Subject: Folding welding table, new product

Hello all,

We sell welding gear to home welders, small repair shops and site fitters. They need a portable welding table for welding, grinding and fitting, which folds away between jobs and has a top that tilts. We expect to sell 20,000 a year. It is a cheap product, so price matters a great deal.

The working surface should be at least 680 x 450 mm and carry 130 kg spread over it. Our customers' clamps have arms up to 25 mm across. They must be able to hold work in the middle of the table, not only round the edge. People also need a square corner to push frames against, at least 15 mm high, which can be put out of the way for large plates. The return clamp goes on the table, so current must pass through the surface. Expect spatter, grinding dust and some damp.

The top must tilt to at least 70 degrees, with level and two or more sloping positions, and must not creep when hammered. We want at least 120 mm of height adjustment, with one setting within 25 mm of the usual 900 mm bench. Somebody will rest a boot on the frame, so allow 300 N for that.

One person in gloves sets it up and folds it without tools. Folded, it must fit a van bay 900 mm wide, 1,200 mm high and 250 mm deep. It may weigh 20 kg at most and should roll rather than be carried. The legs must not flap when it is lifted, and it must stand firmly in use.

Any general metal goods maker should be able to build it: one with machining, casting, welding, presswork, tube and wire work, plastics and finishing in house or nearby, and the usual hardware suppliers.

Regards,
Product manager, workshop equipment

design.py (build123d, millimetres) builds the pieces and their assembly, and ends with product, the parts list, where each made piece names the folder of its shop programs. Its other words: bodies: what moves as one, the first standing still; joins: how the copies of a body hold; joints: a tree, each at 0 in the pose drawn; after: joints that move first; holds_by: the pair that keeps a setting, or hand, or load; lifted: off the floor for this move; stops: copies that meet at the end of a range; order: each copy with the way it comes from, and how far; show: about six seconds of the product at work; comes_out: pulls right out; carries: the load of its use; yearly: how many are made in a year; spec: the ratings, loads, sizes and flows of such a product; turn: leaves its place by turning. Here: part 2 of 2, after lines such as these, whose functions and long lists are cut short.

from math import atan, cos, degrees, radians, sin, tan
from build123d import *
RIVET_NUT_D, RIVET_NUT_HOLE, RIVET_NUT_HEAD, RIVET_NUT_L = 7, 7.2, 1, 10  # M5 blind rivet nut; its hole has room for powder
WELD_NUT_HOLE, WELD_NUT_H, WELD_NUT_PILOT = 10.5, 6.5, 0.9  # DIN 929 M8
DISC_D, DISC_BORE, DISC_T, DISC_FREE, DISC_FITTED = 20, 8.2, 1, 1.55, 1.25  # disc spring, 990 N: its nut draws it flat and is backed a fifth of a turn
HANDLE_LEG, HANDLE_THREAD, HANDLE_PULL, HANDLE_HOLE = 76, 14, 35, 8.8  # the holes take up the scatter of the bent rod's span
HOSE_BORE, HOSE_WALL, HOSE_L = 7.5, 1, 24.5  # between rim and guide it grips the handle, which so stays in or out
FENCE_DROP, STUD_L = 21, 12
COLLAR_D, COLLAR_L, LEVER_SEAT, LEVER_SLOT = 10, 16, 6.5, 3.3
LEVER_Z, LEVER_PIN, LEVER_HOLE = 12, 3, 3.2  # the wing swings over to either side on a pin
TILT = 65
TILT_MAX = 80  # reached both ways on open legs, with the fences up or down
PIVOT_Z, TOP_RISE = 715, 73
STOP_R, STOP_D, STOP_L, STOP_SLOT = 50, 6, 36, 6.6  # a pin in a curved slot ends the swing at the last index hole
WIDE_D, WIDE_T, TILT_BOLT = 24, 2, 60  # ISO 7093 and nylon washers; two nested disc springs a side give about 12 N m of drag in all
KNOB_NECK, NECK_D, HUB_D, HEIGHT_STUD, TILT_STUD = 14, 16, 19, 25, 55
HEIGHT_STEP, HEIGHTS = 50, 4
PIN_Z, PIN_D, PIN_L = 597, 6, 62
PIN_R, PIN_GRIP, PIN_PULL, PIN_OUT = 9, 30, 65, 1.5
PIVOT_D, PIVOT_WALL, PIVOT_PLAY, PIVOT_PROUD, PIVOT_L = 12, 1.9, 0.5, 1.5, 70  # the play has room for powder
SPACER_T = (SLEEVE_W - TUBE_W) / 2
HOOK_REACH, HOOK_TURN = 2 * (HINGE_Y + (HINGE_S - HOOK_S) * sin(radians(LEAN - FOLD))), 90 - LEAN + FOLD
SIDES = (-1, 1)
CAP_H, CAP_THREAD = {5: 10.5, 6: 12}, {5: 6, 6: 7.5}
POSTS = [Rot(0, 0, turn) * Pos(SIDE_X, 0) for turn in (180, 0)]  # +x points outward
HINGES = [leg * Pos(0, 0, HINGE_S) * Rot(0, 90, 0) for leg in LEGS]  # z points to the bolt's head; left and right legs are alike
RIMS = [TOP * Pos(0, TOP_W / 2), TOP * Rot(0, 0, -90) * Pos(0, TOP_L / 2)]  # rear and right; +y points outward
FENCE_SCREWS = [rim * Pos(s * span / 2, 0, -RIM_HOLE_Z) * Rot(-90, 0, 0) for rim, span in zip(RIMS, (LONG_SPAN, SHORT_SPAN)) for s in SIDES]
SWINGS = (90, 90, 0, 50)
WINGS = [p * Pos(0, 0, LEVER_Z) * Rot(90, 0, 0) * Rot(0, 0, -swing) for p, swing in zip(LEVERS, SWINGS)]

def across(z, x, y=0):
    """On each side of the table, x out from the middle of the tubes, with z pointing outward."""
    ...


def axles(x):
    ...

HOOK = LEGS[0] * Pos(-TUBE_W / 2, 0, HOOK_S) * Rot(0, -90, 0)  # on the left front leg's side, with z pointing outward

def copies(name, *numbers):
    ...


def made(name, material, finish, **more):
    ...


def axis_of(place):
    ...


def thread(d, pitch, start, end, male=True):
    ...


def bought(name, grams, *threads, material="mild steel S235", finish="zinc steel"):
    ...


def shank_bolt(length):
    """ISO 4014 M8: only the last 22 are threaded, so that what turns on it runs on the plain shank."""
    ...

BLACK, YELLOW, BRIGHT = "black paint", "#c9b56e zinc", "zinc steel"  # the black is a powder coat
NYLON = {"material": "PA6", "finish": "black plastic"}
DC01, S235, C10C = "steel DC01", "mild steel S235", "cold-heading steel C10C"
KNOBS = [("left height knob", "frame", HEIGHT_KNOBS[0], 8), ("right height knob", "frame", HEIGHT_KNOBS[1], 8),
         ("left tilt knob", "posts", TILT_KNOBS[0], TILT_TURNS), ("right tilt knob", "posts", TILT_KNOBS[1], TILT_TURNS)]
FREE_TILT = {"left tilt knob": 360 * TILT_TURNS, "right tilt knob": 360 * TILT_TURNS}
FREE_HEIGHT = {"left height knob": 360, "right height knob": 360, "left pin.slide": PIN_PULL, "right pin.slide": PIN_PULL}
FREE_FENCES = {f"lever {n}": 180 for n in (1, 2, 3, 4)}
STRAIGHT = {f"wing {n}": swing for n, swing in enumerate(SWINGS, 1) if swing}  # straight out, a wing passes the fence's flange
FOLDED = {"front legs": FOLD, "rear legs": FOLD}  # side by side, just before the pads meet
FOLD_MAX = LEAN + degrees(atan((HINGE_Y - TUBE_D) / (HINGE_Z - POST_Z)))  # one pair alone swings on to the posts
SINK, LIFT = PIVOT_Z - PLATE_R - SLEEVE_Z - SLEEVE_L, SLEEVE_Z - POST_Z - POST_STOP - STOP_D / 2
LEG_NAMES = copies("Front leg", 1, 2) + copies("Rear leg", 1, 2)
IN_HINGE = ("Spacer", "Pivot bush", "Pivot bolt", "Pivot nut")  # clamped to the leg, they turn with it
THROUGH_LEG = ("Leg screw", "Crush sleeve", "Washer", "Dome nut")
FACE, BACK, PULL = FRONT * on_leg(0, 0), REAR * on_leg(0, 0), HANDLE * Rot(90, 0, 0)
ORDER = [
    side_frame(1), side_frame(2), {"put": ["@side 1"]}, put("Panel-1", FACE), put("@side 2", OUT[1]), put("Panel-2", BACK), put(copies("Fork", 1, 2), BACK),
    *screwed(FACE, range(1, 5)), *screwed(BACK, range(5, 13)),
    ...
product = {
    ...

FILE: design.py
    "pieces": {
        **made("Top", DC01, YELLOW), **made("Tilt plate", S235, YELLOW), **made("Post", S235, YELLOW),
        **made("Long fence", DC01, BLACK), **made("Short fence", DC01, BLACK), **made("Rack", DC01, BLACK), **made("Panel", DC01, BLACK),
        **made("Front leg", S235, BLACK), **made("Rear leg", S235, BLACK), **made("Sleeve", S235, BLACK), **made("Yoke", S235, BLACK), **made("Fork", DC01, BLACK), **made("Hook", DC01, BRIGHT),
        **made("Fence screw", C10C, BRIGHT, threads=[thread(6, 1, -1, -STUD_L)]), **made("Lever", S235, BRIGHT), **made("Pivot bush", S235, BRIGHT),
        **made("Handle", S235, YELLOW), **made("Handle guide", DC01, YELLOW), **made("Height pin", S235, BRIGHT), **made("Axle bush", S235, BRIGHT), **made("Crush sleeve", S235, BRIGHT),
        **made("Foot", "PP", "black plastic"), **made("Wheel", "PP", "black plastic"), **made("Knob", "PA6-GF30", "black plastic"),
        "Pivot bolt": shank_bolt(PIVOT_L), "Pivot washer": {"bought": "ISO7089 M8"}, "Pivot nut": {"bought": "ISO7040 M8"},
        "Leg screw": {"bought": "ISO7045 M5x35"}, "Washer": {"bought": "ISO7089 M5"}, "Rack screw": {"bought": "ISO7045 M5x16"},
        "Axle bolt": {"bought": "ISO4017 M6x35"}, "Axle washer": {"bought": "ISO7089 M6"}, "Tilt bolt": shank_bolt(TILT_BOLT),
        "Height stud": {"bought": f"ISO4017 M8x{HEIGHT_STUD}"}, "Tilt stud": shank_bolt(TILT_STUD), "Handle nut": {"bought": "ISO7040 M8"},
        "Top screw": {"bought": "ISO7045 M5x16"}, "Clinch nut": {"bought": "CLINCH M6"}, "Fence washer": {"bought": "ISO7089 M6"},
        "Top nut": bought("all-metal lock nut DIN 980 M5", 1.4, thread(5, 0.8, 0, 5.1, male=False)),
        "Disc spring": bought(f"disc spring DIN 2093 {DISC_D} x {DISC_BORE} x {DISC_T}, free height {DISC_FREE}", 2, material="spring steel", finish="blackened steel"),
        "Stop pin": bought(f"spring pin ISO 8752 {STOP_D} x {STOP_L}", 5, material="spring steel"),
        "Lever pin": bought(f"spring pin ISO 8752 {LEVER_PIN} x {COLLAR_D}", 0.4, material="spring steel"),
        "Drag hose": bought(f"silicone hose {HOSE_BORE} x {HOSE_WALL}, {HOSE_L} long", 0.8, material="silicone", finish="black rubber"),
        "Dome nut": bought("self-locking cap nut DIN 986 M5", 1.6, thread(5, 0.8, 0, CAP_THREAD[5], male=False)),
        "Axle nut": bought("self-locking cap nut DIN 986 M6", 3.3, thread(6, 1, 0, CAP_THREAD[6], male=False)),
        "Rivet nut": bought("blind rivet nut M5, flat head", 2, thread(5, 0.8, -4, -RIVET_NUT_L, male=False)),
        "Weld nut": bought("weld nut DIN 929 M8", 6, thread(8, 1.25, -WELD_NUT_PILOT, WELD_NUT_H, male=False), finish="steel"),  # coated with its post or sleeve
        "Wide washer": bought("wide washer ISO 7093 M8", 6),
        "Drag washer": bought(f"nylon washer 8.4 x {WIDE_D} x {WIDE_T}", 0.9, **NYLON), "Spacer": bought(f"nylon washer 8.4 x 16 x {SPACER_T}", 0.4, **NYLON),
    },
    "bodies": {
        "frame": copies("Sleeve", 1, 2),  # the two sleeves are tied to each other only through the legs and the top
        "front legs": [*copies("Front leg", 1, 2), *copies("Foot", 1, 2), "Panel-1", "Rack-1", *copies("Rivet nut", 1, 2, 3), *copies("Rack screw", 1, 2, 3),
                       *[c for name in THROUGH_LEG for c in copies(name, *range(1, 5))], *[c for name in IN_HINGE for c in copies(name, 1, 2)], *copies("Pivot washer", 1, 2, 5, 6)],
        "rear legs": [*copies("Rear leg", 1, 2), *copies("Foot", 3, 4), "Panel-2", "Stop pin-5", *copies("Axle washer", 1, 2, 3, 4),
                      *[c for name in THROUGH_LEG for c in copies(name, *range(5, 13))], *[c for name in IN_HINGE for c in copies(name, 3, 4)], *copies("Pivot washer", 3, 4, 7, 8),
                      *[c for name in ("Fork", "Axle bush", "Axle bolt", "Axle nut") for c in copies(name, 1, 2)]],
        "hook": ["Hook-1"], "left wheel": ["Wheel-1"], "right wheel": ["Wheel-2"], "left pin": ["Height pin-1"], "right pin": ["Height pin-2"],
        "left height knob": ["Knob-1", "Height stud-1"], "right height knob": ["Knob-2", "Height stud-2"],
        "posts": [*copies("Post", 1, 2), *copies("Weld nut", 3, 4), *copies("Tilt bolt", 1, 2), *copies("Pivot nut", 5, 6), *copies("Stop pin", 1, 2, 3, 4), *copies("Disc spring", 9, 10, 11, 12),
                  *copies("Drag washer", 1, 2), *copies("Wide washer", 1, 2, 3, 4)],  # tied only by the top
        "left tilt knob": ["Knob-3", "Tilt stud-1"], "right tilt knob": ["Knob-4", "Tilt stud-2"],
        "top": ["Top-1", *copies("Tilt plate", 1, 2), *copies("Top screw", *range(1, 7)), *copies("Top nut", *range(1, 7)), *copies("Washer", *range(13, 19)), *copies("Clinch nut", 1, 2, 3, 4),
                "Handle guide-1", *copies("Drag hose", 1, 2)],
        "long fence": ["Long fence-1"], "short fence": ["Short fence-1"], "handle": ["Handle-1", *copies("Handle nut", 1, 2)],
        **{f"lever {n}": [f"Fence screw-{n}", f"Lever pin-{n}", f"Fence washer-{n}"] for n in (1, 2, 3, 4)},  # the washers are loose on the screws
        **{f"wing {n}": [f"Lever-{n}"] for n in (1, 2, 3, 4)},
    },
    "joins": [
        *[[f"Yoke-{n}", f"Sleeve-{2 - n % 2}", "weld"] for n in (1, 2, 3, 4)],  # MIG fillets round both laps, in a jig that pins the hinge holes
        *[[f"Weld nut-{n}", on, "weld"] for n, on in enumerate(copies("Sleeve", 1, 2) + copies("Post", 1, 2), 1)],  # projection welds
        ["Handle guide-1", "Top-1", "weld"],  # four spot welds
        *[[f"Lever pin-{n}", f"Fence screw-{n}", "press"] for n in (1, 2, 3, 4)],
        *[[f"Stop pin-{n}", f"Post-{2 - n % 2}", "press"] for n in (1, 2, 3, 4)], ["Stop pin-5", "Rear leg-1", "press"],
        *[[f"Foot-{n}", leg, "snap"] for n, leg in enumerate(LEG_NAMES, 1)],
        *[[f"Rivet nut-{n}", f"Front leg-{2 - n % 2}", "crimp"] for n in (1, 2, 3)],  # upset behind the wall
        *[[f"Knob-{n}", stud, "overmould"] for n, stud in enumerate(copies("Height stud", 1, 2) + copies("Tilt stud", 1, 2), 1)],
        *[[f"Clinch nut-{n}", "Top-1", "press"] for n in (1, 2, 3, 4)],  # self-clinching: the sheet flows into a groove in the shank
    ],
    "joints": [
        {"name": "front legs", "type": "hinge", "on": "frame", "moves": "front legs", **axis_of(HINGES[1]), "range": [0, FOLD_MAX], "lifted": True, "holds_by": ["Spacer-2", "Yoke-2"]},
        {"name": "rear legs", "type": "hinge", "on": "frame", "moves": "rear legs", **axis_of(HINGES[2]), "range": [0, FOLD_MAX], "lifted": True, "holds_by": ["Spacer-4", "Yoke-4"]},
        {"name": "hook", "type": "hinge", "on": "front legs", "moves": "hook", **axis_of(HOOK), "holds_by": ["Rack screw-3", "Hook-1"]},
        *[{"name": f"{side} wheel", "type": "hinge", "on": "rear legs", "moves": f"{side} wheel", **axis_of(p)} for side, p in zip(("left", "right"), axles(0))],
        *[{"name": f"{side} pin", "type": "turn-slide", "on": "frame", "moves": f"{side} pin", **axis_of(p), "range": {"slide": [0, PIN_PULL], "turn": [-90, 0]}, "comes_out": True} for side, p in zip(("left", "right"), across(PIN_Z, 0))],
        *[{"name": name, "type": "screw", "on": on, "moves": name, **axis_of(p), "pitch": 1.25, "range": [0, 360 * turns], "comes_out": True} for name, on, p, turns in KNOBS],
        {"name": "height", "type": "slide", "on": "frame", "moves": "posts", **axis_of(POSTS[1]), "range": [-SINK, LIFT],
         "after": FREE_HEIGHT, "holds_by": ["Height stud-2", "Post-2"]},  # the knobs hold the bare top anywhere; the pins carry the load, at 0, 50, 100 or 150
        {"name": "tilt", "type": "hinge", "on": "posts", "moves": "top", "at": [0, 0, PIVOT_Z], "axis": [1, 0, 0], "range": [-TILT_MAX - TILT, TILT_MAX - TILT],
         "after": FREE_TILT, "holds_by": ["Tilt stud-2", "Tilt plate-2"]},
        *[{"name": f"lever {n}", "type": "screw", "on": "top", "moves": f"lever {n}", **axis_of(p), "pitch": 1, "range": [0, 360 * 8], "after": STRAIGHT, "comes_out": True} for n, p in enumerate(FENCE_SCREWS, 1)],
        *[{"name": f"wing {n}", "type": "hinge", "on": f"lever {n}", "moves": f"wing {n}", **axis_of(p), "range": [swing - 90, swing + 90], "holds_by": "hand",
           "after": {} if swing else {f"lever {n}": TILT}} for n, (p, swing) in enumerate(zip(WINGS, SWINGS), 1)],
        *[{"name": name, "type": "slide", "on": "top", "moves": name, **axis_of(rim), "range": [-FENCE_DROP, 0], "after": {**STRAIGHT, f"lever {n}": 180, f"lever {n + 1}": 180},
           "holds_by": [f"Fence washer-{n}", f"{name.capitalize()}-1"]} for name, rim, n in zip(("long fence", "short fence"), RIMS, (1, 3))],
        {"name": "handle", "type": "slide", "on": "top", "moves": "handle", **axis_of(PULL), "range": [0, HANDLE_PULL], "holds_by": ["Drag hose-1", "Handle-1"]},
    ],
    "stops": [
        {"joint": "front legs", "at": 0, "between": ["Front leg-1", "Yoke-1"]},
        {"joint": "rear legs", "at": 0, "between": ["Rear leg-1", "Yoke-3"]},
        {"joint": "front legs", "at": FOLD_MAX, "between": ["Front leg-1", "Post-1"]},
        {"joint": "rear legs", "at": FOLD_MAX, "between": ["Rear leg-1", "Post-1"]},
        {"joint": "height", "at": -SINK, "between": ["Tilt plate-1", "Sleeve-1"]},
        {"joint": "height", "at": LIFT, "between": ["Stop pin-3", "Sleeve-1"]},
        *[{"joint": "tilt", "at": s * TILT_MAX - TILT, "between": ["Tilt plate-1", "Stop pin-1"]} for s in SIDES],
        {"joint": "handle", "at": HANDLE_PULL, "between": ["Handle nut-1", "Handle guide-1"]},
    ],
    "order": ORDER,
    "show": [
        {"move": {**FREE_TILT, **STRAIGHT}, "seconds": 0.5},
        {"move": {"tilt": -TILT}, "seconds": 1},
        {"move": {**dict.fromkeys(FREE_TILT, 0), **FREE_HEIGHT, **FREE_FENCES}, "seconds": 0.6},
        {"move": {"height": 2 * HEIGHT_STEP, "long fence": -FENCE_DROP, "short fence": -FENCE_DROP}, "seconds": 0.9},
        {"move": {"height": 0, "handle": HANDLE_PULL}, "seconds": 0.7},
        {"move": {**dict.fromkeys([*FREE_HEIGHT, *FREE_FENCES], 0), **FREE_TILT}, "seconds": 0.5},
        {"move": {"tilt": -TILT_MAX - TILT}, "seconds": 1},
        {"move": dict.fromkeys(FREE_TILT, 0), "seconds": 0.4},
        {"move": FOLDED, "seconds": 0.8},
        {"move": {"hook": HOOK_TURN}, "seconds": 0.4},
    ],
    "carries": [{"on": ["Top-1"], "newtons": 1470}],  # spread over the top
    "spec": {"grams": 17800, "loads": [{"on": "Handle-1", "newtons": 180, "way": list(PULL.z_axis.direction)}]},
}
